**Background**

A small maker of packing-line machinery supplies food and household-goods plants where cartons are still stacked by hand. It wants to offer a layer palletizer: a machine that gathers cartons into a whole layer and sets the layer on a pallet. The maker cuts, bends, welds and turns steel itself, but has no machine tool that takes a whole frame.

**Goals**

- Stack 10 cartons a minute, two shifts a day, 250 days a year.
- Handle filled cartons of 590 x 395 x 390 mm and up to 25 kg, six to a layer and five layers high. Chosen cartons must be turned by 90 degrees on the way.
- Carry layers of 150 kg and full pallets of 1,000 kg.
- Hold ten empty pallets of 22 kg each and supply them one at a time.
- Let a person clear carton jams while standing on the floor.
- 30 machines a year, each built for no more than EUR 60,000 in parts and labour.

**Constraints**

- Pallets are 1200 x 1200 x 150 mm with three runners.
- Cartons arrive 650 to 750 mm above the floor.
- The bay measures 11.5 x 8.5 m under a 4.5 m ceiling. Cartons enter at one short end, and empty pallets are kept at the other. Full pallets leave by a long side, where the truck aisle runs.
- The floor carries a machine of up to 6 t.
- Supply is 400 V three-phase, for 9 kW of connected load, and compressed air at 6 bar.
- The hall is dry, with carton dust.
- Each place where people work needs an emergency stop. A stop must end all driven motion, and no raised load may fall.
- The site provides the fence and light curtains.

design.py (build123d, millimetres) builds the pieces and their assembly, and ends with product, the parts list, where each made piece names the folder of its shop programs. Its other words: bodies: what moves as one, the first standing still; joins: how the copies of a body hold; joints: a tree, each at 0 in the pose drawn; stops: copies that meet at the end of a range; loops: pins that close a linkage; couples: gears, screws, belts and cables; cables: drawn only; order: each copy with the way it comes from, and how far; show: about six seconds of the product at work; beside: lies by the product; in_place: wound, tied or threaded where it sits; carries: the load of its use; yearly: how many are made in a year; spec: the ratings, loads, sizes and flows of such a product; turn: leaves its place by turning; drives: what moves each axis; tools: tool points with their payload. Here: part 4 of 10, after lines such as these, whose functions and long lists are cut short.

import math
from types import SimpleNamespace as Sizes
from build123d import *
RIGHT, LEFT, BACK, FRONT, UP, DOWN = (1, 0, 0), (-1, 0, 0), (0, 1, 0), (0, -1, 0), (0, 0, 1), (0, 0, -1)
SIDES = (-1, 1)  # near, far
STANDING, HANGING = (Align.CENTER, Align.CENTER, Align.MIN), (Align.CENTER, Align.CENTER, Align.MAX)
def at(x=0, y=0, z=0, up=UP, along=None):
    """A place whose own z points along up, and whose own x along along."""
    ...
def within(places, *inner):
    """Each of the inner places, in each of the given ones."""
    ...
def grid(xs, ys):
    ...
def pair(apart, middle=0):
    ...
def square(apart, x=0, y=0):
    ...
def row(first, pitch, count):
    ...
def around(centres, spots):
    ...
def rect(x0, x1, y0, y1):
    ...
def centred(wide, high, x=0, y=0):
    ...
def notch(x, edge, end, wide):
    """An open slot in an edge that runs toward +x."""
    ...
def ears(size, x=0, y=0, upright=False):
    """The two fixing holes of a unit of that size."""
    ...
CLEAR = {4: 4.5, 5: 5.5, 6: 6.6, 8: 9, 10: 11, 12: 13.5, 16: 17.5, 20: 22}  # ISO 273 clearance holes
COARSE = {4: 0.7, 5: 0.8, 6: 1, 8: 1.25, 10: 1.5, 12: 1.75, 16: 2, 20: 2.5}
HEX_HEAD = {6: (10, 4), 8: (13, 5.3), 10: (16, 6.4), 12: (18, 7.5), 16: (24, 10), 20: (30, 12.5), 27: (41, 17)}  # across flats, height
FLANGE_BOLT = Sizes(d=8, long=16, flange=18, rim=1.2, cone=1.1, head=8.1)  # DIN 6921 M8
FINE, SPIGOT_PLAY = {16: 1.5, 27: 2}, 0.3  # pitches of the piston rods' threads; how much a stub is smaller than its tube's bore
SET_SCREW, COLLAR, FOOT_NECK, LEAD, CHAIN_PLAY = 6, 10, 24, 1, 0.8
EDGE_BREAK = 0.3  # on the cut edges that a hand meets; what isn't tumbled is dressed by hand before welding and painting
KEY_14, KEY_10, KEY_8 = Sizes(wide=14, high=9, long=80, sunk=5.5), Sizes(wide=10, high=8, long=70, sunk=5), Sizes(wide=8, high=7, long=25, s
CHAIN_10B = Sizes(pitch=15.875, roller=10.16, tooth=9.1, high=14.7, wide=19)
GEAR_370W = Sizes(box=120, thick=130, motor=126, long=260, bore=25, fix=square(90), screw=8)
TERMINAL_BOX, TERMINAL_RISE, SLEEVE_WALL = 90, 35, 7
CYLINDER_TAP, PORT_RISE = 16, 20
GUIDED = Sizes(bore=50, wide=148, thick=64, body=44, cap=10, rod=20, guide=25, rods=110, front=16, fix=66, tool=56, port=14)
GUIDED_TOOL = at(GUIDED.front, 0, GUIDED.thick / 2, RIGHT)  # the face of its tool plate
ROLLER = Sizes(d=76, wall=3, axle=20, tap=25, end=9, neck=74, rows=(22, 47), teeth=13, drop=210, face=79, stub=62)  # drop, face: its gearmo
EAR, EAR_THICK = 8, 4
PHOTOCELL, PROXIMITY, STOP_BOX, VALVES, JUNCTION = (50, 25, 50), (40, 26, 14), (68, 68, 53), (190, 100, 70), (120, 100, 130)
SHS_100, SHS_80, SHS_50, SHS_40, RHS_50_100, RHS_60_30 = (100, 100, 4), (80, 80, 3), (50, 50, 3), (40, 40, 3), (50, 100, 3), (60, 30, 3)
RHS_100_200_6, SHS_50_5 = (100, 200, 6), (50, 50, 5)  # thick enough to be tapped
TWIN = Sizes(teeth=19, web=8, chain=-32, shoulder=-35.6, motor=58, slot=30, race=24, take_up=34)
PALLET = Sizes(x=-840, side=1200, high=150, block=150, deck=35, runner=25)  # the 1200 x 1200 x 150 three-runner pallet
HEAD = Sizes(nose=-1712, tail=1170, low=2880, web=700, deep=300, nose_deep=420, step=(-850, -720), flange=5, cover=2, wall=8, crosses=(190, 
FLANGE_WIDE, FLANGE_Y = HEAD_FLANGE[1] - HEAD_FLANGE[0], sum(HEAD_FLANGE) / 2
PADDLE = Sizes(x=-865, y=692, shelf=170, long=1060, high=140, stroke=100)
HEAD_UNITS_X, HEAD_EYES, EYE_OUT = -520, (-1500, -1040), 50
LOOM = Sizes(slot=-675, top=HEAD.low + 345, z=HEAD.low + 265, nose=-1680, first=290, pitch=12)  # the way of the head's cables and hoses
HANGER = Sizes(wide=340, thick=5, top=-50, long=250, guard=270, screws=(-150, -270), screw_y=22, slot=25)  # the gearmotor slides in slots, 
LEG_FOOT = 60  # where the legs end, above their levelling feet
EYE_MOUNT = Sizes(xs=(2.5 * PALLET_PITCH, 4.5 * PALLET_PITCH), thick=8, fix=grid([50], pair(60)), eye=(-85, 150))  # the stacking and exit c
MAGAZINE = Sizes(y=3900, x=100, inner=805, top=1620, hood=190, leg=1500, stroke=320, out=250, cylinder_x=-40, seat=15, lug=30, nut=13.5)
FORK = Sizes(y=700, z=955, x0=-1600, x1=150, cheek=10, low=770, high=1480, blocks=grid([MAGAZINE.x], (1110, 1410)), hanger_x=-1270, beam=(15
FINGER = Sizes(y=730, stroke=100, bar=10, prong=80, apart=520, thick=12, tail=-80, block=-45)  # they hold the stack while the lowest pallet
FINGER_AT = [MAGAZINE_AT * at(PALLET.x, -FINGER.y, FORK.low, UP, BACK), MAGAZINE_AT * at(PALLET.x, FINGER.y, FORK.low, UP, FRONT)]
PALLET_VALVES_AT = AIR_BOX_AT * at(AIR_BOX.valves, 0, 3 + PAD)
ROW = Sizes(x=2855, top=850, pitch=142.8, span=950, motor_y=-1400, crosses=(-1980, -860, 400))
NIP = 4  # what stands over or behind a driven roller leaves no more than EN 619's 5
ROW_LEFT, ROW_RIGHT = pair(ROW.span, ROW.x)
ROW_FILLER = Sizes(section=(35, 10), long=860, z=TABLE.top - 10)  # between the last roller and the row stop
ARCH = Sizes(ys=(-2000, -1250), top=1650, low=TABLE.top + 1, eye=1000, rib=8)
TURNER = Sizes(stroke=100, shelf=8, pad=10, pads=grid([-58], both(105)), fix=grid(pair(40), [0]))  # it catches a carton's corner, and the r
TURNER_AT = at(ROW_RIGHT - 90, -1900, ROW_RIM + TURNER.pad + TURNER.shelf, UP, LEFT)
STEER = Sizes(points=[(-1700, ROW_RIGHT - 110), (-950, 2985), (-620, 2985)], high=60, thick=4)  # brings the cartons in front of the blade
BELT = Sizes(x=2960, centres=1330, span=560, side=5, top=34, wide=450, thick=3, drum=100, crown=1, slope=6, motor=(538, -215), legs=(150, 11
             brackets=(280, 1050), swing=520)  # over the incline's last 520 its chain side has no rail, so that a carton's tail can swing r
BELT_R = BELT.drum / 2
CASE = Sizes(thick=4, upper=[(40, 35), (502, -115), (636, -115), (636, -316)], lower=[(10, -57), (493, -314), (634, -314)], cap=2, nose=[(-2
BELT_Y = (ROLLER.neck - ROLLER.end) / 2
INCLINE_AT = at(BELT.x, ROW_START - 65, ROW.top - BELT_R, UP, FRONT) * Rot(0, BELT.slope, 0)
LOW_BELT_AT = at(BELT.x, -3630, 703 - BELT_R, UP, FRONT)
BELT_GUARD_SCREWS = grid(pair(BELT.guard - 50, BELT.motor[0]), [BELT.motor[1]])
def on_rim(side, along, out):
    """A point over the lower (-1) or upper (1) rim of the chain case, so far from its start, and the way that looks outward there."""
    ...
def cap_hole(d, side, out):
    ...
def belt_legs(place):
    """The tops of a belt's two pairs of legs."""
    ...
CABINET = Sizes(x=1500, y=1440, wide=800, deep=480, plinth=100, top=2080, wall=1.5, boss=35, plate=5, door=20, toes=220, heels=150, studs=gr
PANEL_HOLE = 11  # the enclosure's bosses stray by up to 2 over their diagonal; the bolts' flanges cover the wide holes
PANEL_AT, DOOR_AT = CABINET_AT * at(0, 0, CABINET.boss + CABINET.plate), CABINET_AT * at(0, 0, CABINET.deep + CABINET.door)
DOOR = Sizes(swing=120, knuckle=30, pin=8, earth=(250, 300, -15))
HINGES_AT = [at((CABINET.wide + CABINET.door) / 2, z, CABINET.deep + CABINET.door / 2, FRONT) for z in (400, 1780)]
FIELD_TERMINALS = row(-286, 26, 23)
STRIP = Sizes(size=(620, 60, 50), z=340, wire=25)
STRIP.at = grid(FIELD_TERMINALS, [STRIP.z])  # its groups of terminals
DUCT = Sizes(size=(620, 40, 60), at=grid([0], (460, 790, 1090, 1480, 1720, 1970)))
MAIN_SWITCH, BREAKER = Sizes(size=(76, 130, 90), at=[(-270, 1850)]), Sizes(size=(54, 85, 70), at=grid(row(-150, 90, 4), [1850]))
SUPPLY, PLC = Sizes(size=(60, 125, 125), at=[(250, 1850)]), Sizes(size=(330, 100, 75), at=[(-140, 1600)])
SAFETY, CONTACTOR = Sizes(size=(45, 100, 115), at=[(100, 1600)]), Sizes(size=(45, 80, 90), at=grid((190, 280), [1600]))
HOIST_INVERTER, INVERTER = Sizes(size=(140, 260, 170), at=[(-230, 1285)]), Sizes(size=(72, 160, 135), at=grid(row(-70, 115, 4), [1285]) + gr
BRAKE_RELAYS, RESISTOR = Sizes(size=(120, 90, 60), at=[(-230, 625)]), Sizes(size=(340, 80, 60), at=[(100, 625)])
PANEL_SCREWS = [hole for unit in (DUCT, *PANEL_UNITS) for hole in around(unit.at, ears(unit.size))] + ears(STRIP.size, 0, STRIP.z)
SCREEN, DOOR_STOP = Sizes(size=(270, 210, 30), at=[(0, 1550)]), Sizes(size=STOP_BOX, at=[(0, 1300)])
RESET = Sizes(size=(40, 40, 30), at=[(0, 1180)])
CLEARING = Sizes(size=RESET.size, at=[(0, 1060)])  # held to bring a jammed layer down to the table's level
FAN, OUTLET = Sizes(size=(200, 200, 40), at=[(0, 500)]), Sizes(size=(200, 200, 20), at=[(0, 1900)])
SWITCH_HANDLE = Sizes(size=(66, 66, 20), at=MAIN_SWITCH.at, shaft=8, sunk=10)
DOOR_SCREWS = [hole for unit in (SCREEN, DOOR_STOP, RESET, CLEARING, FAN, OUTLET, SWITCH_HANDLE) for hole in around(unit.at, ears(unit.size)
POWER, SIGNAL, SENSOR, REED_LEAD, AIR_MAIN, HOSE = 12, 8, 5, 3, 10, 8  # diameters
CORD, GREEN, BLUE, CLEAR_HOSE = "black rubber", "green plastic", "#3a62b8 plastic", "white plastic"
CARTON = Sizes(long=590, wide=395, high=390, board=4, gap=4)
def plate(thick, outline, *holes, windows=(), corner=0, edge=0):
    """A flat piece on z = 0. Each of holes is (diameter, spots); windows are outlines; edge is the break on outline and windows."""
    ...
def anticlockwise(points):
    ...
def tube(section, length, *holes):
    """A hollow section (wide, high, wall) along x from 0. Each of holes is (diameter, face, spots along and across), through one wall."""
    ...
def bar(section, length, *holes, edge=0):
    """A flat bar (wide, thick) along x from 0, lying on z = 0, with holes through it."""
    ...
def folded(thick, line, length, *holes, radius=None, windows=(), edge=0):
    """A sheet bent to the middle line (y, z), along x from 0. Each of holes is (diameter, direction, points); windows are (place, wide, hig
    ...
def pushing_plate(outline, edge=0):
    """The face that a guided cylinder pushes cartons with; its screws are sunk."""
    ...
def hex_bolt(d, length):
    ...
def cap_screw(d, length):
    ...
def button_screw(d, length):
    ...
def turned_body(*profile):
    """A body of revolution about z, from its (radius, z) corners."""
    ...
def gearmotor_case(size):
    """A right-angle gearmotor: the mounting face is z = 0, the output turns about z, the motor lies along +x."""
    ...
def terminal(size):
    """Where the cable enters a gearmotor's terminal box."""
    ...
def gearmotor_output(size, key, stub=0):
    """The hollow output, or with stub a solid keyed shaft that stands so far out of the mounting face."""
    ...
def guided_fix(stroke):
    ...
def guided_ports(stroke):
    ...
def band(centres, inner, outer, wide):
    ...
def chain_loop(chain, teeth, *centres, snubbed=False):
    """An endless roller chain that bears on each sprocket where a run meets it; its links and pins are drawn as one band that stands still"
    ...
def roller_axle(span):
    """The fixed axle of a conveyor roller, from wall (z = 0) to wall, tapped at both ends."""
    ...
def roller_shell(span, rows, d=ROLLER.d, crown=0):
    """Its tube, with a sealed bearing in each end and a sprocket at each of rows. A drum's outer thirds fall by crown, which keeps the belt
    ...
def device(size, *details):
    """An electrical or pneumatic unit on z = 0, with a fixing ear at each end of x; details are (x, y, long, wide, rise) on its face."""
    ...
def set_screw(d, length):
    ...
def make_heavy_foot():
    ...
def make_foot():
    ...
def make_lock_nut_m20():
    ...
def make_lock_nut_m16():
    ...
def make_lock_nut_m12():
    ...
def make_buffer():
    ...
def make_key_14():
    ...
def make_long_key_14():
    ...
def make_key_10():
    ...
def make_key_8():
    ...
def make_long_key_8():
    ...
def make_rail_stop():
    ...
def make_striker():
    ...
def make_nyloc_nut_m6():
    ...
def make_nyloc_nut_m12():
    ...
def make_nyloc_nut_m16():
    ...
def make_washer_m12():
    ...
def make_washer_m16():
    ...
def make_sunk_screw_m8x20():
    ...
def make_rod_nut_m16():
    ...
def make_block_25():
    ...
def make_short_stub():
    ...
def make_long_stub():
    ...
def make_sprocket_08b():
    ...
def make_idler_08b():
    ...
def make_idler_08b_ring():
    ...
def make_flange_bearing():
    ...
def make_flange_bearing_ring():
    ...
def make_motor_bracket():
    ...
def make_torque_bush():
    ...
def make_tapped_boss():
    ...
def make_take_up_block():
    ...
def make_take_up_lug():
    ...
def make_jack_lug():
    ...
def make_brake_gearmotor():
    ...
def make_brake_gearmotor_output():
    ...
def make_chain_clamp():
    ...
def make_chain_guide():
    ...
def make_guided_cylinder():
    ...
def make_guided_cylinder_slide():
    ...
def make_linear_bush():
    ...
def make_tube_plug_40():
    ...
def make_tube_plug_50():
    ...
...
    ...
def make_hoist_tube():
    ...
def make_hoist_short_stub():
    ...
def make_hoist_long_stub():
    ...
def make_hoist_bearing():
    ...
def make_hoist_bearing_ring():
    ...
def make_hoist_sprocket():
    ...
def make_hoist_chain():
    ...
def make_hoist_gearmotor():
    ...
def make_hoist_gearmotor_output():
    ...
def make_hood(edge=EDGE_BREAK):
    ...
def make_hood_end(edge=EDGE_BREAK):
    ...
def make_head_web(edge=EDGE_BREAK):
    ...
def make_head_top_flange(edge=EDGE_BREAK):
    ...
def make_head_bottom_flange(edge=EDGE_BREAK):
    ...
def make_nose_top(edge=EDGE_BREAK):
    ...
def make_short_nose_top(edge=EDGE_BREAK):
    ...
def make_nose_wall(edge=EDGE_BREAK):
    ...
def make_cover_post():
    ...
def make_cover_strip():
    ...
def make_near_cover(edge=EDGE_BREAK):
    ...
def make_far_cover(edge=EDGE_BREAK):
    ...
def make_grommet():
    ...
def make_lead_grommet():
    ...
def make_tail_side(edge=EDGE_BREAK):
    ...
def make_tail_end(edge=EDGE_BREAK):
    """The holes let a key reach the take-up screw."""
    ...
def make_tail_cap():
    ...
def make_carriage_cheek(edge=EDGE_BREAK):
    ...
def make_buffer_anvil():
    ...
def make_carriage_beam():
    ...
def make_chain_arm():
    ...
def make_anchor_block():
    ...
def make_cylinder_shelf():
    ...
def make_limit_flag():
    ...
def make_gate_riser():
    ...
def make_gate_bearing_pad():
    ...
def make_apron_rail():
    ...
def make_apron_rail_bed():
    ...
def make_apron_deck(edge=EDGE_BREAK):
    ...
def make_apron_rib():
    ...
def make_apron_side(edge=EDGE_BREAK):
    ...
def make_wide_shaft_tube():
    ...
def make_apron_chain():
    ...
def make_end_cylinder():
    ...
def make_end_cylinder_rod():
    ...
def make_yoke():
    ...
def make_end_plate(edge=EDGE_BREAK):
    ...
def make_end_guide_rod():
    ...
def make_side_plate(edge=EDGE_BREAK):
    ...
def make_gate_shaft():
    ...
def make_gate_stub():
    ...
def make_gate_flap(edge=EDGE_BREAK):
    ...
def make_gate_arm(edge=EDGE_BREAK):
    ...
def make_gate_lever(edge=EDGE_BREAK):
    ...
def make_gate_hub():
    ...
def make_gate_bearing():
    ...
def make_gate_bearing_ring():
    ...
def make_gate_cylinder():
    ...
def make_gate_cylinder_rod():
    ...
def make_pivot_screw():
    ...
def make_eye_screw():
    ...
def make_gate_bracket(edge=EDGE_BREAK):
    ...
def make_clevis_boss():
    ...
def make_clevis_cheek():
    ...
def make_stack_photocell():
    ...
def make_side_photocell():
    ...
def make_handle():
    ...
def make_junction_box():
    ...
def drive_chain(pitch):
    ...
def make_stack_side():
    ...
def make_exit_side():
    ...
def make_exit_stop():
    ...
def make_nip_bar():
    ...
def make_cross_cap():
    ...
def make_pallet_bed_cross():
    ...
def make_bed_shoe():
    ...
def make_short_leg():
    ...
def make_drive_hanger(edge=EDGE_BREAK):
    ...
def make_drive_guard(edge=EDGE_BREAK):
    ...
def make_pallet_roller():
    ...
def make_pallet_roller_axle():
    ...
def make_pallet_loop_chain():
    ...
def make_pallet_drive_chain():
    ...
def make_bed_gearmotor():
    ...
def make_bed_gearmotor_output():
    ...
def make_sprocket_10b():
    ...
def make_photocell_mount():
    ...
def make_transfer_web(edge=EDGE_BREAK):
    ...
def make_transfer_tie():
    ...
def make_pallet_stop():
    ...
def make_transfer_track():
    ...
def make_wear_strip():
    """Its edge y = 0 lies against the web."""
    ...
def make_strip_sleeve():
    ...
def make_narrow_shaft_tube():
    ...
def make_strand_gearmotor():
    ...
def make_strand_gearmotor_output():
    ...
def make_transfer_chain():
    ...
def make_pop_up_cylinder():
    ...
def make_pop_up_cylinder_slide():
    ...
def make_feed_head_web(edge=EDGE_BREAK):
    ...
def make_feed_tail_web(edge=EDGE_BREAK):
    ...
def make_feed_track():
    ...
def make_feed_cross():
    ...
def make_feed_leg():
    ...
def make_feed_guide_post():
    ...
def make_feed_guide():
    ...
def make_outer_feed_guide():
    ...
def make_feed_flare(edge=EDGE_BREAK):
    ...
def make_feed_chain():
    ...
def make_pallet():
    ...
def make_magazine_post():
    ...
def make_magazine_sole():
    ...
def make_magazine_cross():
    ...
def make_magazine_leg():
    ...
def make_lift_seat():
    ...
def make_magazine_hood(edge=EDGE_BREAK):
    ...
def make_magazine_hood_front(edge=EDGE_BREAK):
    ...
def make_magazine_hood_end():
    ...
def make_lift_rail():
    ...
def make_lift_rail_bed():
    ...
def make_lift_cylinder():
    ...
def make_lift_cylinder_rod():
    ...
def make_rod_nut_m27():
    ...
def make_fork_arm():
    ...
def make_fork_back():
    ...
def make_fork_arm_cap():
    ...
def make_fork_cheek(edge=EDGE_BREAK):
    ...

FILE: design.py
def make_row_filler():
    return bar(ROW_FILLER.section, ROW_FILLER.long)


def make_stop_tab():
    return plate(8, centred(34, 100), (8, grid([0], pair(60))))


def make_arch_post():
    return tube(SHS_50_5, ARCH.top - RHS_50_100[1] - ARCH.low, (5, UP, ears(PHOTOCELL, ARCH.eye - ARCH.low)))


def make_arch_rib():
    return plate(ARCH.rib, [(0, 0), (-65, 0), (-65, -15), (-15, -150), (0, -150)])


def make_arch_beam():
    return tube(RHS_50_100, ARCH.ys[1] - ARCH.ys[0] + SHS_50[0])


def make_turner_shelf():
    return plate(TURNER.shelf, rect(-150, -16, -125, 125), (CLEAR[8], guided_fix(TURNER.stroke) + around(TURNER.pads, TURNER.fix)), corner=8)


def make_turner_pad():
    return plate(TURNER.pad, centred(66, 36), (8, TURNER.fix))


def make_turner_plate():
    return pushing_plate(rect(-90, 90, ROW.top + NIP - (TURNER_AT * GUIDED_TOOL).position.Z, 35))


def make_steering_rail(edge=EDGE_BREAK):
    return folded(STEER.thick, [(-y, x - ROW.x) for y, x in STEER.points], STEER.high, edge=edge)


def make_steering_web(edge=EDGE_BREAK):
    return plate(5, [(x + STEER.thick / 2 + 0.15, y) for y, x in STEER.points] + grid([ROW_RIGHT], (STEER.points[-1][0], STEER.points[0][0])), edge=edge)


def make_row_guard():
    return make_drive_guard()


def make_row_roller():
    return roller_shell(ROW.span, ROLLER.rows)


def make_row_roller_axle():
    return roller_axle(ROW.span)


def make_row_loop_chain():
    return chain_loop(CHAIN_10B, ROLLER.teeth, (0, 0), (ROW.pitch, 0))


def make_row_drive_chain():
    return drive_chain(ROW.pitch)


def belt_side(ear, edge):
    """A side plate, with a slot for the tail drum's bolt. The one with the ear is the outer wall of the chain case."""
    (x, z), head, tail = BELT.motor, -55, BELT.centres + 60
    lobe = [(95, -110), (x - 150, z - 50), (x - 150, z - 130), (x + 150, z - 130), (x + 160, -110)] if ear else []
    brow = [(55, BELT.top), (17, 46), (-27, 46)] if ear else []
    tabs = [corner for bearer in BELT.bearers for corner in notch(bearer, BELT.top, BELT_R - 3, SHS_40[0])]  # they close the bearers' ends
    return plate(BELT.side, [(head, -110), *lobe, (tail, -110), (tail, BELT.top), *tabs[::-1], *brow, (head, BELT.top)], (CLEAR[12], [(0, 0)]), *[(5, BELT_GUARD_SCREWS)] * ear,
                 windows=[centred(TWIN.take_up, CLEAR[12], BELT.centres), *[centred(170, 170, x, z)] * ear], edge=edge)


def make_belt_drive_side(edge=EDGE_BREAK):
    return belt_side(True, edge)


def make_belt_plain_side(edge=EDGE_BREAK):
    return belt_side(False, edge)


def make_slider_bed():
    return plate(3, rect(60, BELT.centres - 60, *pair(BELT.wide, BELT_Y)))


def make_belt_bearer():
    return tube(SHS_40, BELT.span, (6, DOWN, [(100, 0)]))


def make_belt_motor_hanger(edge=EDGE_BREAK):
    """The inner wall of the chain case; it follows the drum's end within 5."""
    outline = [(44, 38), (502, -111), (640, -111), (640, -318), (492, -318), (8, -60), (14, -52), (38, -39), (52, -15), (53, 14)]
    return plate(HANGER.thick, outline, (50, [BELT.motor]), windows=[centred(HANGER.slot, CLEAR[8], *bolt) for bolt in around([BELT.motor], GEAR_370W.fix)], edge=edge)


def make_upper_case_rim():
    return folded(CASE.thick, CASE.upper, ROLLER.neck, cap_hole(5, 1, 0))


def make_lower_case_rim():
    return folded(CASE.thick, CASE.lower, ROLLER.neck, cap_hole(5, -1, 0))


def make_sprocket_cap():
    legs = [on_rim(side, along, CASE.cap / 2)[0] for side, along in ((1, CASE.lap), (1, -25), (-1, -55), (-1, CASE.lap))]
    with BuildPart() as piece:
        add(folded(CASE.cap, legs[:2] + CASE.nose + legs[2:], ROLLER.neck, *[cap_hole(CLEAR[5], side, 0) for side in SIDES]))
        split(bisect_by=Plane.YZ.offset(CASE.cap))  # clear of the drum's end
    return piece.part


def make_belt_guard(edge=EDGE_BREAK):
    return plate(3, centred(BELT.guard, BELT.guard), (CLEAR[5], grid(pair(BELT.guard - 50), [0])), windows=[centred(6, 140, x) for x in row(-66, 12, 12)], corner=60, edge=edge)


def belt_leg(place, k):
    return tube(SHS_50, round(belt_legs(place)[k].Z + 25 - LEG_FOOT))


def make_incline_head_leg():
    return belt_leg(INCLINE_AT, 0)


def make_incline_tail_leg():
    return belt_leg(INCLINE_AT, 1)


def make_low_belt_leg():
    return belt_leg(LOW_BELT_AT, 0)


def make_belt_stretcher():
    return tube(SHS_40, BELT.span + 2 * BELT.side, (6, DOWN, [(100, 0)]))


def make_rail_bracket():
    return plate(6, [(0, -30), (25, -30), (25, BELT.rail_z + 12), (-BELT.rail_in, BELT.rail_z + 12), (-BELT.rail_in, BELT.rail_z - 12), (0, BELT.rail_z - 12)])


def make_belt_rail():
    return bar((20, 20), BELT.centres)


def make_short_belt_rail():
    return bar((20, 20), BELT.centres - BELT.swing)


def make_head_drum():
    return roller_shell(BELT.span, ROLLER.rows[:1], BELT.drum, BELT.crown)


def make_head_drum_axle():
    return roller_axle(BELT.span)


def make_tail_drum():
    return roller_shell(BELT.span, (), BELT.drum, BELT.crown)


def make_tail_drum_axle():
    return roller_axle(BELT.span)


def conveyor_belt():
    return band([(0, 0), (BELT.centres, 0)], BELT_R, BELT_R + BELT.thick, BELT.wide)


def make_incline_belt():
    return conveyor_belt()


def make_low_belt():
    return conveyor_belt()


def make_belt_chain():
    return chain_loop(CHAIN_10B, ROLLER.teeth, (0, 0), BELT.motor)


def make_belt_gearmotor():
    return gearmotor_case(GEAR_370W)


def make_belt_gearmotor_output():
    return gearmotor_output(GEAR_370W, KEY_8, ROLLER.stub)


def make_cabinet():
    half = CABINET.door / 2
    rest = [tuple(Vector(-x, half).rotate(Axis.Z, -DOOR.swing))[:2] for x in (6, 30)]  # where the open door lies
    with BuildPart() as piece:
        with BuildSketch():
            Rectangle(CABINET.wide, CABINET.top, align=(Align.CENTER, Align.MIN))
        extrude(amount=CABINET.deep)
        with BuildSketch(Plane.XY.offset(CABINET.wall)):
            Polygon(*rect(*pair(CABINET.wide - 2 * CABINET.wall), CABINET.plinth + CABINET.wall, CABINET.top - CABINET.wall), align=None)
        extrude(amount=CABINET.deep, mode=Mode.SUBTRACT)
        with Locations((0, CABINET.plinth / 2, CABINET.deep / 2)):  # the plinth is open between its corners
            Box(CABINET.wide - 80, CABINET.plinth, CABINET.deep, mode=Mode.SUBTRACT)
            Box(CABINET.wide, CABINET.plinth, CABINET.deep - 80, mode=Mode.SUBTRACT)
        with Locations((0, CABINET.plinth, CABINET.boss + CABINET.plate + STRIP.wire)):  # opening for the cable glands
            Box(STRIP.size[0], 10, 30, mode=Mode.SUBTRACT)
        with Locations(*[(x, y, CABINET.boss) for x, y in CABINET.studs]):
            Cylinder(10, CABINET.boss, align=HANGING)
            Cylinder(4, 20, align=HANGING, mode=Mode.SUBTRACT)
        with Locations(*[(x, 15, CABINET.deep) for x in pair(CABINET.wide - 40)]):  # they keep it upright with the door open
            Box(40, 30, CABINET.toes, align=STANDING)
        with Locations(*[(x, 15, 0) for x in pair(CABINET.wide - 40)]):  # and against a push of 400 N at the screen
            Box(40, 30, CABINET.heels, align=HANGING)
        with Locations(*[at(x, 0, z, BACK) for x, z in grid(pair(CABINET.wide - 40), (25 - CABINET.heels, CABINET.deep + CABINET.toes - 25))]):  # for floor anchors
            Cylinder(CLEAR[10] / 2, 30, align=STANDING, mode=Mode.SUBTRACT)
        with BuildSketch(*[Plane(place) for place in HINGES_AT]):
            Polygon(*anticlockwise([(-half, -30), (-half, -half - 1), (-6, -6), (-6, 6), (6, 6), *rest, (rest[1][0], -half)]), align=None)
        extrude(amount=DOOR.knuckle)
        with Locations(*HINGES_AT):
            Cylinder(DOOR.pin / 2, DOOR.knuckle, align=HANGING)
    return piece.part


def make_cabinet_door():
    with BuildPart() as piece:
        with Locations((0, (CABINET.plinth + CABINET.top) / 2, 0)):
            Box(CABINET.wide, CABINET.top - CABINET.plinth, CABINET.door, align=HANGING)
            with Locations((0, 0, -3)):
                Box(CABINET.wide - 6, CABINET.top - CABINET.plinth - 6, CABINET.door, align=HANGING, mode=Mode.SUBTRACT)
            with Locations((50 - CABINET.wide / 2, 0, 0)):  # lock handle
                Box(30, 160, 20, align=STANDING)
        with Locations(*within([at(0, 0, -CABINET.deep - CABINET.door)], *HINGES_AT)):
            Cylinder(DOOR.pin, DOOR.knuckle, align=HANGING)
            Box(CABINET.door / 2 + 2, 10, DOOR.knuckle, align=(Align.MAX, Align.CENTER, Align.MAX))
            Cylinder(DOOR.pin / 2 + 0.1, DOOR.knuckle, align=HANGING, mode=Mode.SUBTRACT)
        with Locations(DOOR.earth):  # earth stud
            Cylinder(4, -DOOR.earth[2], align=STANDING)
        with Locations(*FAN.at, *OUTLET.at, *SCREEN.at):
            Box(170, 170, 8, mode=Mode.SUBTRACT)
        with Locations(*DOOR_STOP.at, *RESET.at, *CLEARING.at, *SWITCH_HANDLE.at):
            Cylinder(10, 8, mode=Mode.SUBTRACT)
        with Locations(*DOOR_SCREWS):  # weld nuts
            Cylinder(6, 6, align=HANGING)
            Cylinder(2.5, 6, align=HANGING, mode=Mode.SUBTRACT)
    return piece.part


def make_cable_gland_strip():
    with BuildPart() as piece:
        Box(STRIP.size[0], 30, 12)
        with Locations((0, 0, -4), (0, 0, CABINET.wall + 4)):
            Box(STRIP.size[0] + 6, 36, 8)
        with Locations(*grid(FIELD_TERMINALS, [0])):
            Hole(9)
    return piece.part


def make_mounting_plate():
    return plate(CABINET.plate, rect(-350, 350, 200, 2000), (PANEL_HOLE, CABINET.studs), (5, PANEL_SCREWS), corner=6)


def make_wiring_duct():
    with BuildPart() as piece:
        add(device(DUCT.size))
        with Locations((0, 0, EAR_THICK)):
            Box(DUCT.size[0], DUCT.size[1] - 4, DUCT.size[2] - 7, align=STANDING, mode=Mode.SUBTRACT)
            with Locations(*grid(FIELD_TERMINALS, [0])):
                Box(14, DUCT.size[1], DUCT.size[2] - 9, align=STANDING, mode=Mode.SUBTRACT)
    return piece.part


def make_terminal_strip():
    return device(STRIP.size, *[(x, 0, 20, 24, 6) for x in FIELD_TERMINALS])


def make_main_switch():
    reach = CABINET.deep + CABINET.door + SWITCH_HANDLE.sunk - CABINET.boss - CABINET.plate - MAIN_SWITCH.size[2]
    return device(MAIN_SWITCH.size, (0, 0, 30, 30, 20), (0, 0, SWITCH_HANDLE.shaft, SWITCH_HANDLE.shaft, reach))


def make_isolator_handle():
    with BuildPart() as piece:
        add(device(SWITCH_HANDLE.size, (0, 0, 16, 60, 25)))
        Box(SWITCH_HANDLE.shaft + 2, SWITCH_HANDLE.shaft + 2, SWITCH_HANDLE.sunk + 4, align=STANDING, mode=Mode.SUBTRACT)
    return piece.part


def make_circuit_breaker():
    return device(BREAKER.size, (0, 0, 46, 12, 10))


def make_power_supply():
    return device(SUPPLY.size, (0, 45, 46, 14, 6), (0, -45, 46, 14, 6))


def make_controller():
    return device(PLC.size, (0, 36, 310, 16, 8), (0, -36, 310, 16, 8))


def make_safety_relay():
    return device(SAFETY.size)


def make_contactor():
    return device(CONTACTOR.size, (0, 0, 36, 30, 10))


def make_hoist_inverter():
    return device(HOIST_INVERTER.size, (0, 60, 70, 90, 8))


def make_inverter():
    return device(INVERTER.size, (0, 35, 50, 60, 6))


def make_brake_relays():
    return device(BRAKE_RELAYS.size, *[(x, 0, 24, 40, 20) for x in row(-36, 36, 3)])


def make_braking_resistor():
    return device(RESISTOR.size, *[(0, y, 330, 4, 10) for y in row(-30, 15, 5)])


def make_touch_screen():
    return device(SCREEN.size, (0, 0, 225, 150, 1))


def make_reset_button():
    with BuildPart() as piece:
        add(device(RESET.size))
        with Locations((0, 0, RESET.size[2])):
            Cylinder(14, 10, align=STANDING)
    return piece.part


def make_clearing_button():
    return make_reset_button()


def louvred(size):
    with BuildPart() as piece:
        add(device(size))
        with GridLocations(1, 20, 1, 8):
            Box(160, 10, size[2], align=STANDING, mode=Mode.SUBTRACT)
    return piece.part


def make_filter_fan():
    return louvred(FAN.size)


def make_outlet_filter():
    return louvred(OUTLET.size)


def make_mains_plug():
    return turned_body((0, 0), (18, 0), (34, 50), (45, 100), (45, 115), (32, 115), (32, 160), (29, 160), (29, 118), (0, 118))


def make_carton():
    with BuildPart() as piece:
        Box(CARTON.long, CARTON.wide, CARTON.high, align=STANDING)
        chamfer(piece.edges(), CARTON.board)
        with Locations((0, 0, CARTON.high)):  # where the flaps meet
            Box(CARTON.long, 3, CARTON.board, align=HANGING, mode=Mode.SUBTRACT)
    return piece.part


def make_cap_screw_m8x25():
    return cap_screw(8, 25)


def make_bolt_m16x80():
    return hex_bolt(16, 80)


def make_button_screw_m5x8():
    return button_screw(5, 8)


def make_bolt_m10x30():
    return hex_bolt(10, 30)


def make_button_screw_m8x25():
    return button_screw(8, 25)


def make_cap_screw_m5x10():
    return cap_screw(5, 10)


def make_bolt_m6x10():
    return hex_bolt(6, 10)


def make_bolt_m12x35():
    return hex_bolt(12, 35)


def make_cap_screw_m6x20():
    return cap_screw(6, 20)


def make_bolt_m12x40():
    return hex_bolt(12, 40)


def make_set_screw_m6x10():
    return set_screw(6, 10)


def make_set_screw_m6x6():
    return set_screw(6, 6)


def make_bolt_m8x20():
    return hex_bolt(8, 20)

def make_flange_bolt_m8x16():
    size, flats = FLANGE_BOLT, HEX_HEAD[FLANGE_BOLT.d][0]
    with BuildPart() as piece:
        with BuildSketch():
            RegularPolygon(flats / 2, 6, major_radius=False)
        extrude(amount=size.head)
        add(turned_body((0, 0), (size.flange / 2, 0), (size.flange / 2, size.rim), (flats / 2 - 0.5, size.rim + size.cone), (0, size.rim + size.cone)))
        Cylinder(size.d / 2, size.long, align=HANGING)
    return piece.part


def make_bolt_m8x16():
    return hex_bolt(8, 16)


def make_cap_screw_m5x12():
    return cap_screw(5, 12)


def make_cap_screw_m6x16():
    return cap_screw(6, 16)


def make_bolt_m12x65():
    return hex_bolt(12, 65)


def make_cap_screw_m8x20():
    return cap_screw(8, 20)


def make_cap_screw_m5x16():
    return cap_screw(5, 16)


def make_button_screw_m6x16():
    return button_screw(6, 16)


def make_button_screw_m8x12():
    return button_screw(8, 12)


def make_bolt_m16x40():
    return hex_bolt(16, 40)


def make_set_screw_m6x8():
    return set_screw(6, 8)


def make_set_screw_m6x20():
    return set_screw(6, 20)


def make_bolt_m16x45():
    return hex_bolt(16, 45)


def make_bolt_m8x25():
    return hex_bolt(8, 25)


def make_bolt_m12x25():
    return hex_bolt(12, 25)


def make_bolt_m12x30():
    return hex_bolt(12, 30)


def make_button_screw_m6x10():
    return button_screw(6, 10)


def make_bolt_m10x45():
    return hex_bolt(10, 45)


def make_bolt_m16x55():
    return hex_bolt(16, 55)


def make_bolt_m12x90():
    return hex_bolt(12, 90)


def make_cap_screw_m10x40():
    return cap_screw(10, 40)


def make_cap_screw_m6x25():
    return cap_screw(6, 25)


def make_cap_screw_m8x30():
    return cap_screw(8, 30)


# ---------------------------------------------------------------- Words for the product
def made(folder, material, finish, **more):
    return {"folder": folder, "material": material, "finish": finish, **more}


def bought(name, material, finish, grams, threads=(), **more):
    return {"bought": name, "material": material, "finish": finish, "grams": grams, **({"threads": list(threads)} if threads else {}), **more}


def tapped(d, spots, z0, z1, male=False, pitch=None):
    return [{"male": male, "d": d, "pitch": pitch or COARSE[d], "from": [x, y, z0], "to": [x, y, z1]} for x, y in spots]


def stud(d, z0, z1, pitch=None):
    return tapped(d, [(0, 0)], z0, z1, True, pitch)


def hub_thread(bore, hub, z):
    return [{"male": False, "d": SET_SCREW, "pitch": COARSE[SET_SCREW], "from": [-hub / 2, 0, z], "to": [-bore / 2, 0, z]}]


def case_threads(size):
    return tapped(size.screw, size.fix, 0, 2.5 * size.screw)


def collar_thread(size):
    return hub_thread(size.bore, size.bore + 2 * SLEEVE_WALL, size.thick + COLLAR / 2)


def barrel_threads(size, stroke):
    rear = -size.body - stroke
    return tapped(size.screw, square(size.holes), 0, -CYLINDER_TAP) + tapped(size.screw, square(size.holes), rear, rear + CYLINDER_TAP)


def rod_thread(size):
    return stud(size.thread, size.shoulder, size.shoulder + 2 * size.thread, FINE[size.thread])


def slide_threads():
    return [{"male": False, "d": 8, "pitch": COARSE[8], "from": [GUIDED.front, y, GUIDED.thick / 2], "to": [2, y, GUIDED.thick / 2]} for y in pair(GUIDED.tool)]


def axle_threads(span):
    return tapped(12, [(0, 0)], 0, ROLLER.tap) + tapped(12, [(0, 0)], span, span - ROLLER.tap)


def copies(name, first, last):
    return [f"{name}-{k}" for k in range(first, last + 1)]


def joined(how, one, *others):
    return [[one, other, how] for other in others]


def put(way, travel, *names):
    return {"put": list(names), "from": list(way), "travel": travel}


def spot(place, x=0, y=0, z=0):
    return [round(v, 3) for v in (place * Pos(x, y, z)).position]


def heading(place, way=UP):
    return [round(v, 5) for v in (place * Pos(*way)).position - place.position]


def hinge(name, base, point, axis, **more):
    return {"name": name, "type": "hinge", "on": base, "moves": name, "at": list(point), "axis": list(axis), **more}


def slide(name, base, point, axis, travel, **more):
    return {"name": name, "type": "slide", "on": base, "moves": name, "at": list(point), "axis": list(axis), "range": list(travel), **more}


def stop(joint, value, one, other):
    return {"joint": joint, "at": value, "between": [one, other]}


def chained(follows, drive, wheel, driver, chain, **more):
    return {"follows": follows, "drive": drive, "between": [wheel, driver], "belt": chain, **more}


def drive(joint, fixed, moving, rated, peak, speed, brake=False):
    return {"joint": joint, "by": [fixed, moving], "rated": rated, "peak": peak, "speed": speed, "brake": brake}


def per_mm(chain, teeth):
    """Degrees that a sprocket turns for each millimetre of chain."""
    return round(360 / (teeth * chain.pitch), 4)


def roller_hinges(name, bed, axis):
    return [hinge(f"{name} drive", "frame", spot(bed.at, 0, -bed.span / 2, -ROLLER.drop), axis),
            *[hinge(f"{name} roller {k}", "frame", spot(bed.at, x), axis) for k, x in enumerate(bed.xs, 1)]]


def roller_couples(name, bed, roller, first, wheel, drive_chain, loop, first_loop):
    """The gearmotor's chain turns the two rollers above it; from these, loops pass the drive outward."""
    couples, copy = [], lambda k: f"{roller}-{first + k}"
    for k in (bed.driven, bed.driven + 1):
        couples.append(chained(f"{name} roller {k + 1}", f"{name} drive", copy(k), wheel, drive_chain, ratio=1))
    for k in range(bed.driven - 1, -1, -1):
        couples.append(chained(f"{name} roller {k + 1}", f"{name} roller {k + 2}", copy(k), copy(k + 1), f"{loop}-{first_loop + k}", ratio=1))
    for k in range(bed.driven + 2, len(bed.xs)):
        couples.append(chained(f"{name} roller {k + 1}", f"{name} roller {k}", copy(k), copy(k - 1), f"{loop}-{first_loop + k - 2}", ratio=1))
    return couples


def cable(d, finish, *legs, sweep=4):
    """Each leg is (body, corners); the corners are rounded over sweep diameters, and between two legs the cable hangs free."""
    through = []
    for body, corners in legs:
        points = [Vector(*corner) for corner in corners]
        runs = [b - a for a, b in zip(points, points[1:])]
        room = [run.length * (0.9 if k in (0, len(runs) - 1) else 0.48) for k, run in enumerate(runs)]
        ways = [run.normalized() for run in runs]
        stations = [(points[0], ways[0])]
        for k, corner in enumerate(points[1:-1]):
            back = min(sweep * d, room[k], room[k + 1])
            stations += [(corner - ways[k] * back, ways[k]), (corner + ways[k + 1] * back, ways[k + 1])]
        through += [[body, [round(v, 1) for v in point], [round(v, 3) for v in way]] for point, way in [*stations, (points[-1], ways[-1])]]
    return {"d": d, "finish": finish, "through": through}


def with_lead(hoses, shift=(4, 4, 4)):
    """A cylinder's hoses, and the lead of its reed switches, which is tied to the last of them."""
    shift, stations = Vector(*shift), hoses[-1]["through"]
    beside = lambda k, way: shift - way * shift.dot(way) * (k in (0, len(stations) - 1))
    through = [[body, [round(v, 1) for v in Vector(*point) + beside(k, Vector(*way))], way] for k, (body, point, way) in enumerate(stations)]
    return [*hoses, {"d": REED_LEAD, "finish": CORD, "through": through}]


def entry(place, point, way, out=60):
    """The last two corners of a cable that meets a unit at point, coming from way."""
    return [spot(place, *(Vector(*point) + Vector(*way) * out)), spot(place, *point)]


def to_motor(place, size, aside=0):
    x, y, z = terminal(size)
    return entry(place, (x, y, z + aside), BACK)


def to_motor_side(place, size):
    x, y, z = terminal(size)
    return entry(place, (x, y - 15, z + TERMINAL_BOX / 2), UP)


def to_guided(place, stroke, port, side, out=60):
    x, _, z = guided_ports(stroke)[port]
    return entry(place, (x, side * GUIDED.port / 2, z), (0, side, 0), out)


def to_cylinder(place, size, stroke, port, out=0):
    """A hose to the front (0) or rear (1) flow control: from above, or with out from its side."""
    z = size.cap / 2 - size.body - stroke if port else -size.cap / 2
    return entry(place, (8, size.side / 2 + 12, z), RIGHT, out) if out else entry(place, (0, size.side / 2 + PORT_RISE, z), BACK, 48 + LOOM.pitch * port)


def on_floor(d, finish, start, floor, end, *more):
    """A cable that drops from the last of start, follows the corners on the floor, and rises to the first of end."""
    return cable(d, finish, ("frame", [*start, *[(x, y, d / 2) for x, y in (start[-1][:2], *floor, end[0][:2])], *end]), *more)


def field_cable(number, d, lane, floor, end, *more, finish=CORD):
    """From the cabinet's terminal of that number, out under the plinth to x = lane, and on over the floor."""
    start = spot(PANEL_AT, FIELD_TERMINALS[number], STRIP.z - STRIP.size[1] / 2, STRIP.wire)
    return on_floor(d, finish, [start], [(lane, start[1]), *floor], end, *more)


def panel_wire(number, *ends):
    """From a terminal into the duct beside it, along the ducts and the side of the plate, to the other terminal."""
    out, lane, leads = 12 + 5 * (number % 7), 5 * (number // 7 % 5) - 10, []
    for unit, k, side in ends:
        x, z = unit.at[k]
        slot = min(FIELD_TERMINALS, key=lambda slot: abs(slot - x))
        level = min((level for _, level in DUCT.at if (level - z) * side > 0), key=lambda level: abs(level - z))
        leads.append([(slot, z + side * unit.size[1] / 2), (slot, level + lane)])
    (_, (x0, z0)), (_, (x1, z1)) = leads
    riser = grid([math.copysign(DUCT.size[0] / 2 + 35 + lane, x0 + x1)], (z0, z1)) if z0 != z1 else []
    return cable(SENSOR, CORD, ("frame", [spot(PANEL_AT, x, z, out) for x, z in dict.fromkeys(leads[0] + riser + leads[1][::-1])]), sweep=3)


def door_lead(d, finish, start, lane, end):
    """Across the door to its hinge side, in a hanging loop to the cabinet's wall, and along that to a unit's face."""
    (x, z, back), edge = start, CABINET.wide / 2 - 40 - 12 * lane
    return cable(d, finish, ("door", [spot(DOOR_AT, x, z, back), spot(DOOR_AT, x, z, -50), spot(DOOR_AT, edge, z, -50), spot(DOOR_AT, edge, z - 100, -50)]),
                 ("frame", [spot(PANEL_AT, edge, z - 100, 250), spot(PANEL_AT, edge, end[1], 250), spot(PANEL_AT, *end[:2], 250), spot(PANEL_AT, *end)]))


def to_pallet_eye(mount):
    x, z = EYE_MOUNT.eye
    return [spot(mount, x - 55, z, 15), spot(mount, x - 55, z, -25), spot(mount, x - PHOTOCELL[1] / 2, z, -25)]


def to_eye(place, out=60):
    return entry(place, (0, PHOTOCELL[1] / 2, 20), BACK, out)


def to_stop(place, side):
    """A stop station's cable hangs from its lower end, to one side of the fixing ear."""
    return [spot(place, -STOP_BOX[0] / 2, 22 * side, 30)]


def head_line(side, lane, z=LOOM.z):
    """From the head's valve island (near) or junction box (far), down through the slot into the side beam."""
    y = side * (FLANGE_Y + 10 * lane - 45)
    return [(HEAD_UNITS_X - (VALVES if side < 0 else JUNCTION)[0] / 2, y, LOOM.top), (LOOM.slot, y, LOOM.top), (LOOM.slot, y, z)]


def to_nose(side, lane, level):
    """On along the side beam to the nose, where the lines cross the head one above the other."""
    *start, (_, y, low) = head_line(side, lane)
    z, beside = HEAD.low + LOOM.first + LOOM.pitch * level, y if side < 0 else HEAD.web + 40
    return [*start, (LOOM.slot, y, low), (PADDLE.x - 150, y, low), (HEAD.motor_bay + 60, beside, z), (LOOM.nose, beside, z)]


def pallet_valve(number, out=60):
    return entry(PALLET_VALVES_AT, (-VALVES[0] / 2, 16 * (number % 6) - 40, 28 + 24 * (number // 6)), LEFT, out)[::-1]


def finger_hose(side, port):
    """It hangs in a loop to the fork, and follows the back beam and an arm to its cylinder."""
    lane = port + side + 1
    x, z = MAGAZINE.cylinder_x - 95 - 12 * lane, FORK.low + GUIDED.thick + GUIDED.port / 2
    start, arm = MAGAZINE.y - 400 + 20 * lane, MAGAZINE.y + side * (FORK.y - 15 * port)
    (valve, below), end = pallet_valve(8 + lane, 550), to_guided(FINGER_AT[side > 0], FINGER.stroke, port, side, 100 + 15 * port)
    rail, beside, high = PALLET.x + FINGER.apart / 2, MAGAZINE.y + side * (FORK.y + 65), FORK.z - 50 + 15 * port
    over_rail = [(rail + 280, arm, z), (rail + 200, beside, z), (rail + 100, beside, high), (end[0][0], beside, high)]
    return cable(HOSE, BLUE, ("frame", [valve, below, (below[0], start - 100, below[2])]),
                 ("dispenser lift", [(x, start, z - 80), (x, start, z), (x, arm, z), *over_rail, *end]))


if __name__ == "__main__":
    heavy_foot = make_heavy_foot()
    foot = make_foot()
    lock_nut_m20 = make_lock_nut_m20()
    lock_nut_m16 = make_lock_nut_m16()
    lock_nut_m12 = make_lock_nut_m12()
    buffer = make_buffer()
    key_14 = make_key_14()
    long_key_14 = make_long_key_14()
    key_10 = make_key_10()
    key_8 = make_key_8()
    long_key_8 = make_long_key_8()
    rail_stop = make_rail_stop()
    striker = make_striker()
    nyloc_nut_m6 = make_nyloc_nut_m6()
    nyloc_nut_m12 = make_nyloc_nut_m12()
    nyloc_nut_m16 = make_nyloc_nut_m16()
    washer_m12 = make_washer_m12()
    washer_m16 = make_washer_m16()
    sunk_screw_m8x20 = make_sunk_screw_m8x20()
    rod_nut_m16 = make_rod_nut_m16()
    block_25 = make_block_25()
    short_stub = make_short_stub()
    long_stub = make_long_stub()
    sprocket_08b = make_sprocket_08b()
    idler_08b = make_idler_08b()
    idler_08b_ring = make_idler_08b_ring()
    flange_bearing = make_flange_bearing()
    flange_bearing_ring = make_flange_bearing_ring()
    motor_bracket = make_motor_bracket()
    torque_bush = make_torque_bush()
    tapped_boss = make_tapped_boss()
    take_up_block = make_take_up_block()
    take_up_lug = make_take_up_lug()
    jack_lug = make_jack_lug()
    brake_gearmotor = make_brake_gearmotor()
    brake_gearmotor_output = make_brake_gearmotor_output()
    chain_clamp = make_chain_clamp()
    chain_guide = make_chain_guide()
    guided_cylinder = make_guided_cylinder()
    guided_cylinder_slide = make_guided_cylinder_slide()
    linear_bush = make_linear_bush()
    tube_plug_40 = make_tube_plug_40()
    tube_plug_50 = make_tube_plug_50()
    tube_plug_80 = make_tube_plug_80()
    tube_plug_100 = make_tube_plug_100()
    tube_plug_50x100 = make_tube_plug_50x100()
    tube_plug_100x150 = make_tube_plug_100x150()
    foot_plate = make_foot_plate()
    valve_pad = make_valve_pad()
    eye_pad = make_eye_pad()
    photocell = make_photocell()
    proximity_switch = make_proximity_switch()
    valve_island = make_valve_island()
    pressure_regulator = make_pressure_regulator()
    stop_station = make_stop_station()
    stop_button = make_stop_button()
    front_post = make_front_post()
    nut_plate = make_nut_plate()
    rear_post = make_rear_post()
    mast_sole = make_mast_sole()
    front_post_cap = make_front_post_cap()
    rear_post_cap = make_rear_post_cap()
    mast_skin = make_mast_skin()
    ladder = make_ladder()
    weight_guide = make_weight_guide()
    rail_pad = make_rail_pad()
    buffer_pad = make_buffer_pad()
    buffer_lug = make_buffer_lug()
    idler_stand = make_idler_stand()
    mast_tail = make_mast_tail()
    tail_flange = make_tail_flange()
    beam_end_cap = make_beam_end_cap()
    foot_pad = make_foot_pad()
    base_rail = make_base_rail()
    base_rib = make_base_rib()
    base_end_beam = make_base_end_beam()
    base_cross_beam = make_base_cross_beam()
    base_flange = make_base_flange()
    conveyor_seat = make_conveyor_seat()
    lift_cylinder_mount = make_lift_cylinder_mount()
    cable_hatch = make_cable_hatch()
    beam_hatch = make_beam_hatch()
    conduit_holder = make_conduit_holder()
    conduit_bush = make_conduit_bush()
    shoe_washer = make_shoe_washer()
    box_pad = make_box_pad()
    earth_lug = make_earth_lug()
    hoist_rail = make_hoist_rail()
    hoist_rail_bed = make_hoist_rail_bed()
    block_35 = make_block_35()
    hoist_idler = make_hoist_idler()
    hoist_idler_ring = make_hoist_idler_ring()
    chain_switch = make_chain_switch()
    pin_sleeve = make_pin_sleeve()
    parking_pin = make_parking_pin()
    weight_slab = make_weight_slab()
    weight_core = make_weight_core()
    weight_lug = make_weight_lug()
    weight_shoe = make_weight_shoe()
    weight_rest = make_weight_rest()
    hoist_chain_clamp = make_hoist_chain_clamp()
    pin_keeper = make_pin_keeper()
    top_beam = make_top_beam()
    soffit = make_soffit()
    bearing_deck = make_bearing_deck()
    hoist_motor_plate = make_hoist_motor_plate()
    torque_lug = make_torque_lug()
    hoist_tube = make_hoist_tube()
    hoist_short_stub = make_hoist_short_stub()
    hoist_long_stub = make_hoist_long_stub()
    hoist_bearing = make_hoist_bearing()
    hoist_bearing_ring = make_hoist_bearing_ring()
    hoist_sprocket = make_hoist_sprocket()
    hoist_chain = make_hoist_chain()
    hoist_gearmotor = make_hoist_gearmotor()
    hoist_gearmotor_output = make_hoist_gearmotor_output()
    hood = make_hood()
    hood_end = make_hood_end()
    head_web = make_head_web()
    head_top_flange = make_head_top_flange()
    head_bottom_flange = make_head_bottom_flange()
    nose_top = make_nose_top()
    short_nose_top = make_short_nose_top()
    nose_wall = make_nose_wall()
    cover_post = make_cover_post()
    cover_strip = make_cover_strip()
    near_cover = make_near_cover()
    far_cover = make_far_cover()
    grommet_ = make_grommet()
    lead_grommet = make_lead_grommet()
    tail_side = make_tail_side()
    tail_end = make_tail_end()
    tail_cap = make_tail_cap()
    carriage_cheek = make_carriage_cheek()
    buffer_anvil = make_buffer_anvil()
    carriage_beam = make_carriage_beam()
    chain_arm = make_chain_arm()
    anchor_block = make_anchor_block()
    cylinder_shelf = make_cylinder_shelf()
    limit_flag = make_limit_flag()
    gate_riser = make_gate_riser()
    gate_bearing_pad = make_gate_bearing_pad()
    apron_rail = make_apron_rail()
    apron_rail_bed = make_apron_rail_bed()
    apron_deck = make_apron_deck()
    apron_rib = make_apron_rib()
    apron_side = make_apron_side()
    wide_shaft_tube = make_wide_shaft_tube()
    apron_chain = make_apron_chain()
    end_cylinder = make_end_cylinder()
    end_cylinder_rod = make_end_cylinder_rod()
    yoke = make_yoke()
    end_plate = make_end_plate()
    end_guide_rod = make_end_guide_rod()
    side_plate = make_side_plate()
    gate_shaft = make_gate_shaft()
    gate_stub = make_gate_stub()
    gate_flap = make_gate_flap()
    gate_arm = make_gate_arm()
    gate_lever = make_gate_lever()
    gate_hub = make_gate_hub()
    gate_bearing = make_gate_bearing()
    gate_bearing_ring = make_gate_bearing_ring()
    gate_cylinder = make_gate_cylinder()
    gate_cylinder_rod = make_gate_cylinder_rod()
    pivot_screw = make_pivot_screw()
    eye_screw = make_eye_screw()
    gate_bracket = make_gate_bracket()
    clevis_boss = make_clevis_boss()
    clevis_cheek = make_clevis_cheek()
    stack_photocell = make_stack_photocell()
    side_photocell = make_side_photocell()
    handle = make_handle()
    junction_box = make_junction_box()
    stack_side = make_stack_side()
    exit_side = make_exit_side()
    exit_stop = make_exit_stop()
    nip_bar = make_nip_bar()
    cross_cap = make_cross_cap()
    pallet_bed_cross = make_pallet_bed_cross()
    bed_shoe = make_bed_shoe()
    short_leg = make_short_leg()
    drive_hanger = make_drive_hanger()
    drive_guard = make_drive_guard()
    pallet_roller = make_pallet_roller()
    pallet_roller_axle = make_pallet_roller_axle()
    pallet_loop_chain = make_pallet_loop_chain()
    pallet_drive_chain = make_pallet_drive_chain()
    bed_gearmotor = make_bed_gearmotor()
    bed_gearmotor_output = make_bed_gearmotor_output()
    sprocket_10b = make_sprocket_10b()
    photocell_mount = make_photocell_mount()
    transfer_web = make_transfer_web()
    transfer_tie = make_transfer_tie()
    pallet_stop = make_pallet_stop()
    transfer_track = make_transfer_track()
    wear_strip = make_wear_strip()
    strip_sleeve = make_strip_sleeve()
    narrow_shaft_tube = make_narrow_shaft_tube()
    strand_gearmotor = make_strand_gearmotor()
    strand_gearmotor_output = make_strand_gearmotor_output()
    transfer_chain = make_transfer_chain()
    pop_up_cylinder = make_pop_up_cylinder()
    pop_up_cylinder_slide = make_pop_up_cylinder_slide()
    feed_head_web = make_feed_head_web()
    feed_tail_web = make_feed_tail_web()
    feed_track = make_feed_track()
    feed_cross = make_feed_cross()
    feed_leg = make_feed_leg()
    feed_guide_post = make_feed_guide_post()
    feed_guide = make_feed_guide()
    outer_feed_guide = make_outer_feed_guide()
    feed_flare = make_feed_flare()
    feed_chain = make_feed_chain()
    pallet = make_pallet()
    magazine_post = make_magazine_post()
    magazine_sole = make_magazine_sole()
    magazine_cross = make_magazine_cross()
    magazine_leg = make_magazine_leg()
    lift_seat = make_lift_seat()
    magazine_hood = make_magazine_hood()
    magazine_hood_front = make_magazine_hood_front()
    magazine_hood_end = make_magazine_hood_end()
    lift_rail = make_lift_rail()
    lift_rail_bed = make_lift_rail_bed()
    lift_cylinder = make_lift_cylinder()
    lift_cylinder_rod = make_lift_cylinder_rod()
    rod_nut_m27 = make_rod_nut_m27()
    fork_arm = make_fork_arm()
    fork_back = make_fork_back()
    fork_arm_cap = make_fork_arm_cap()
    fork_cheek = make_fork_cheek()
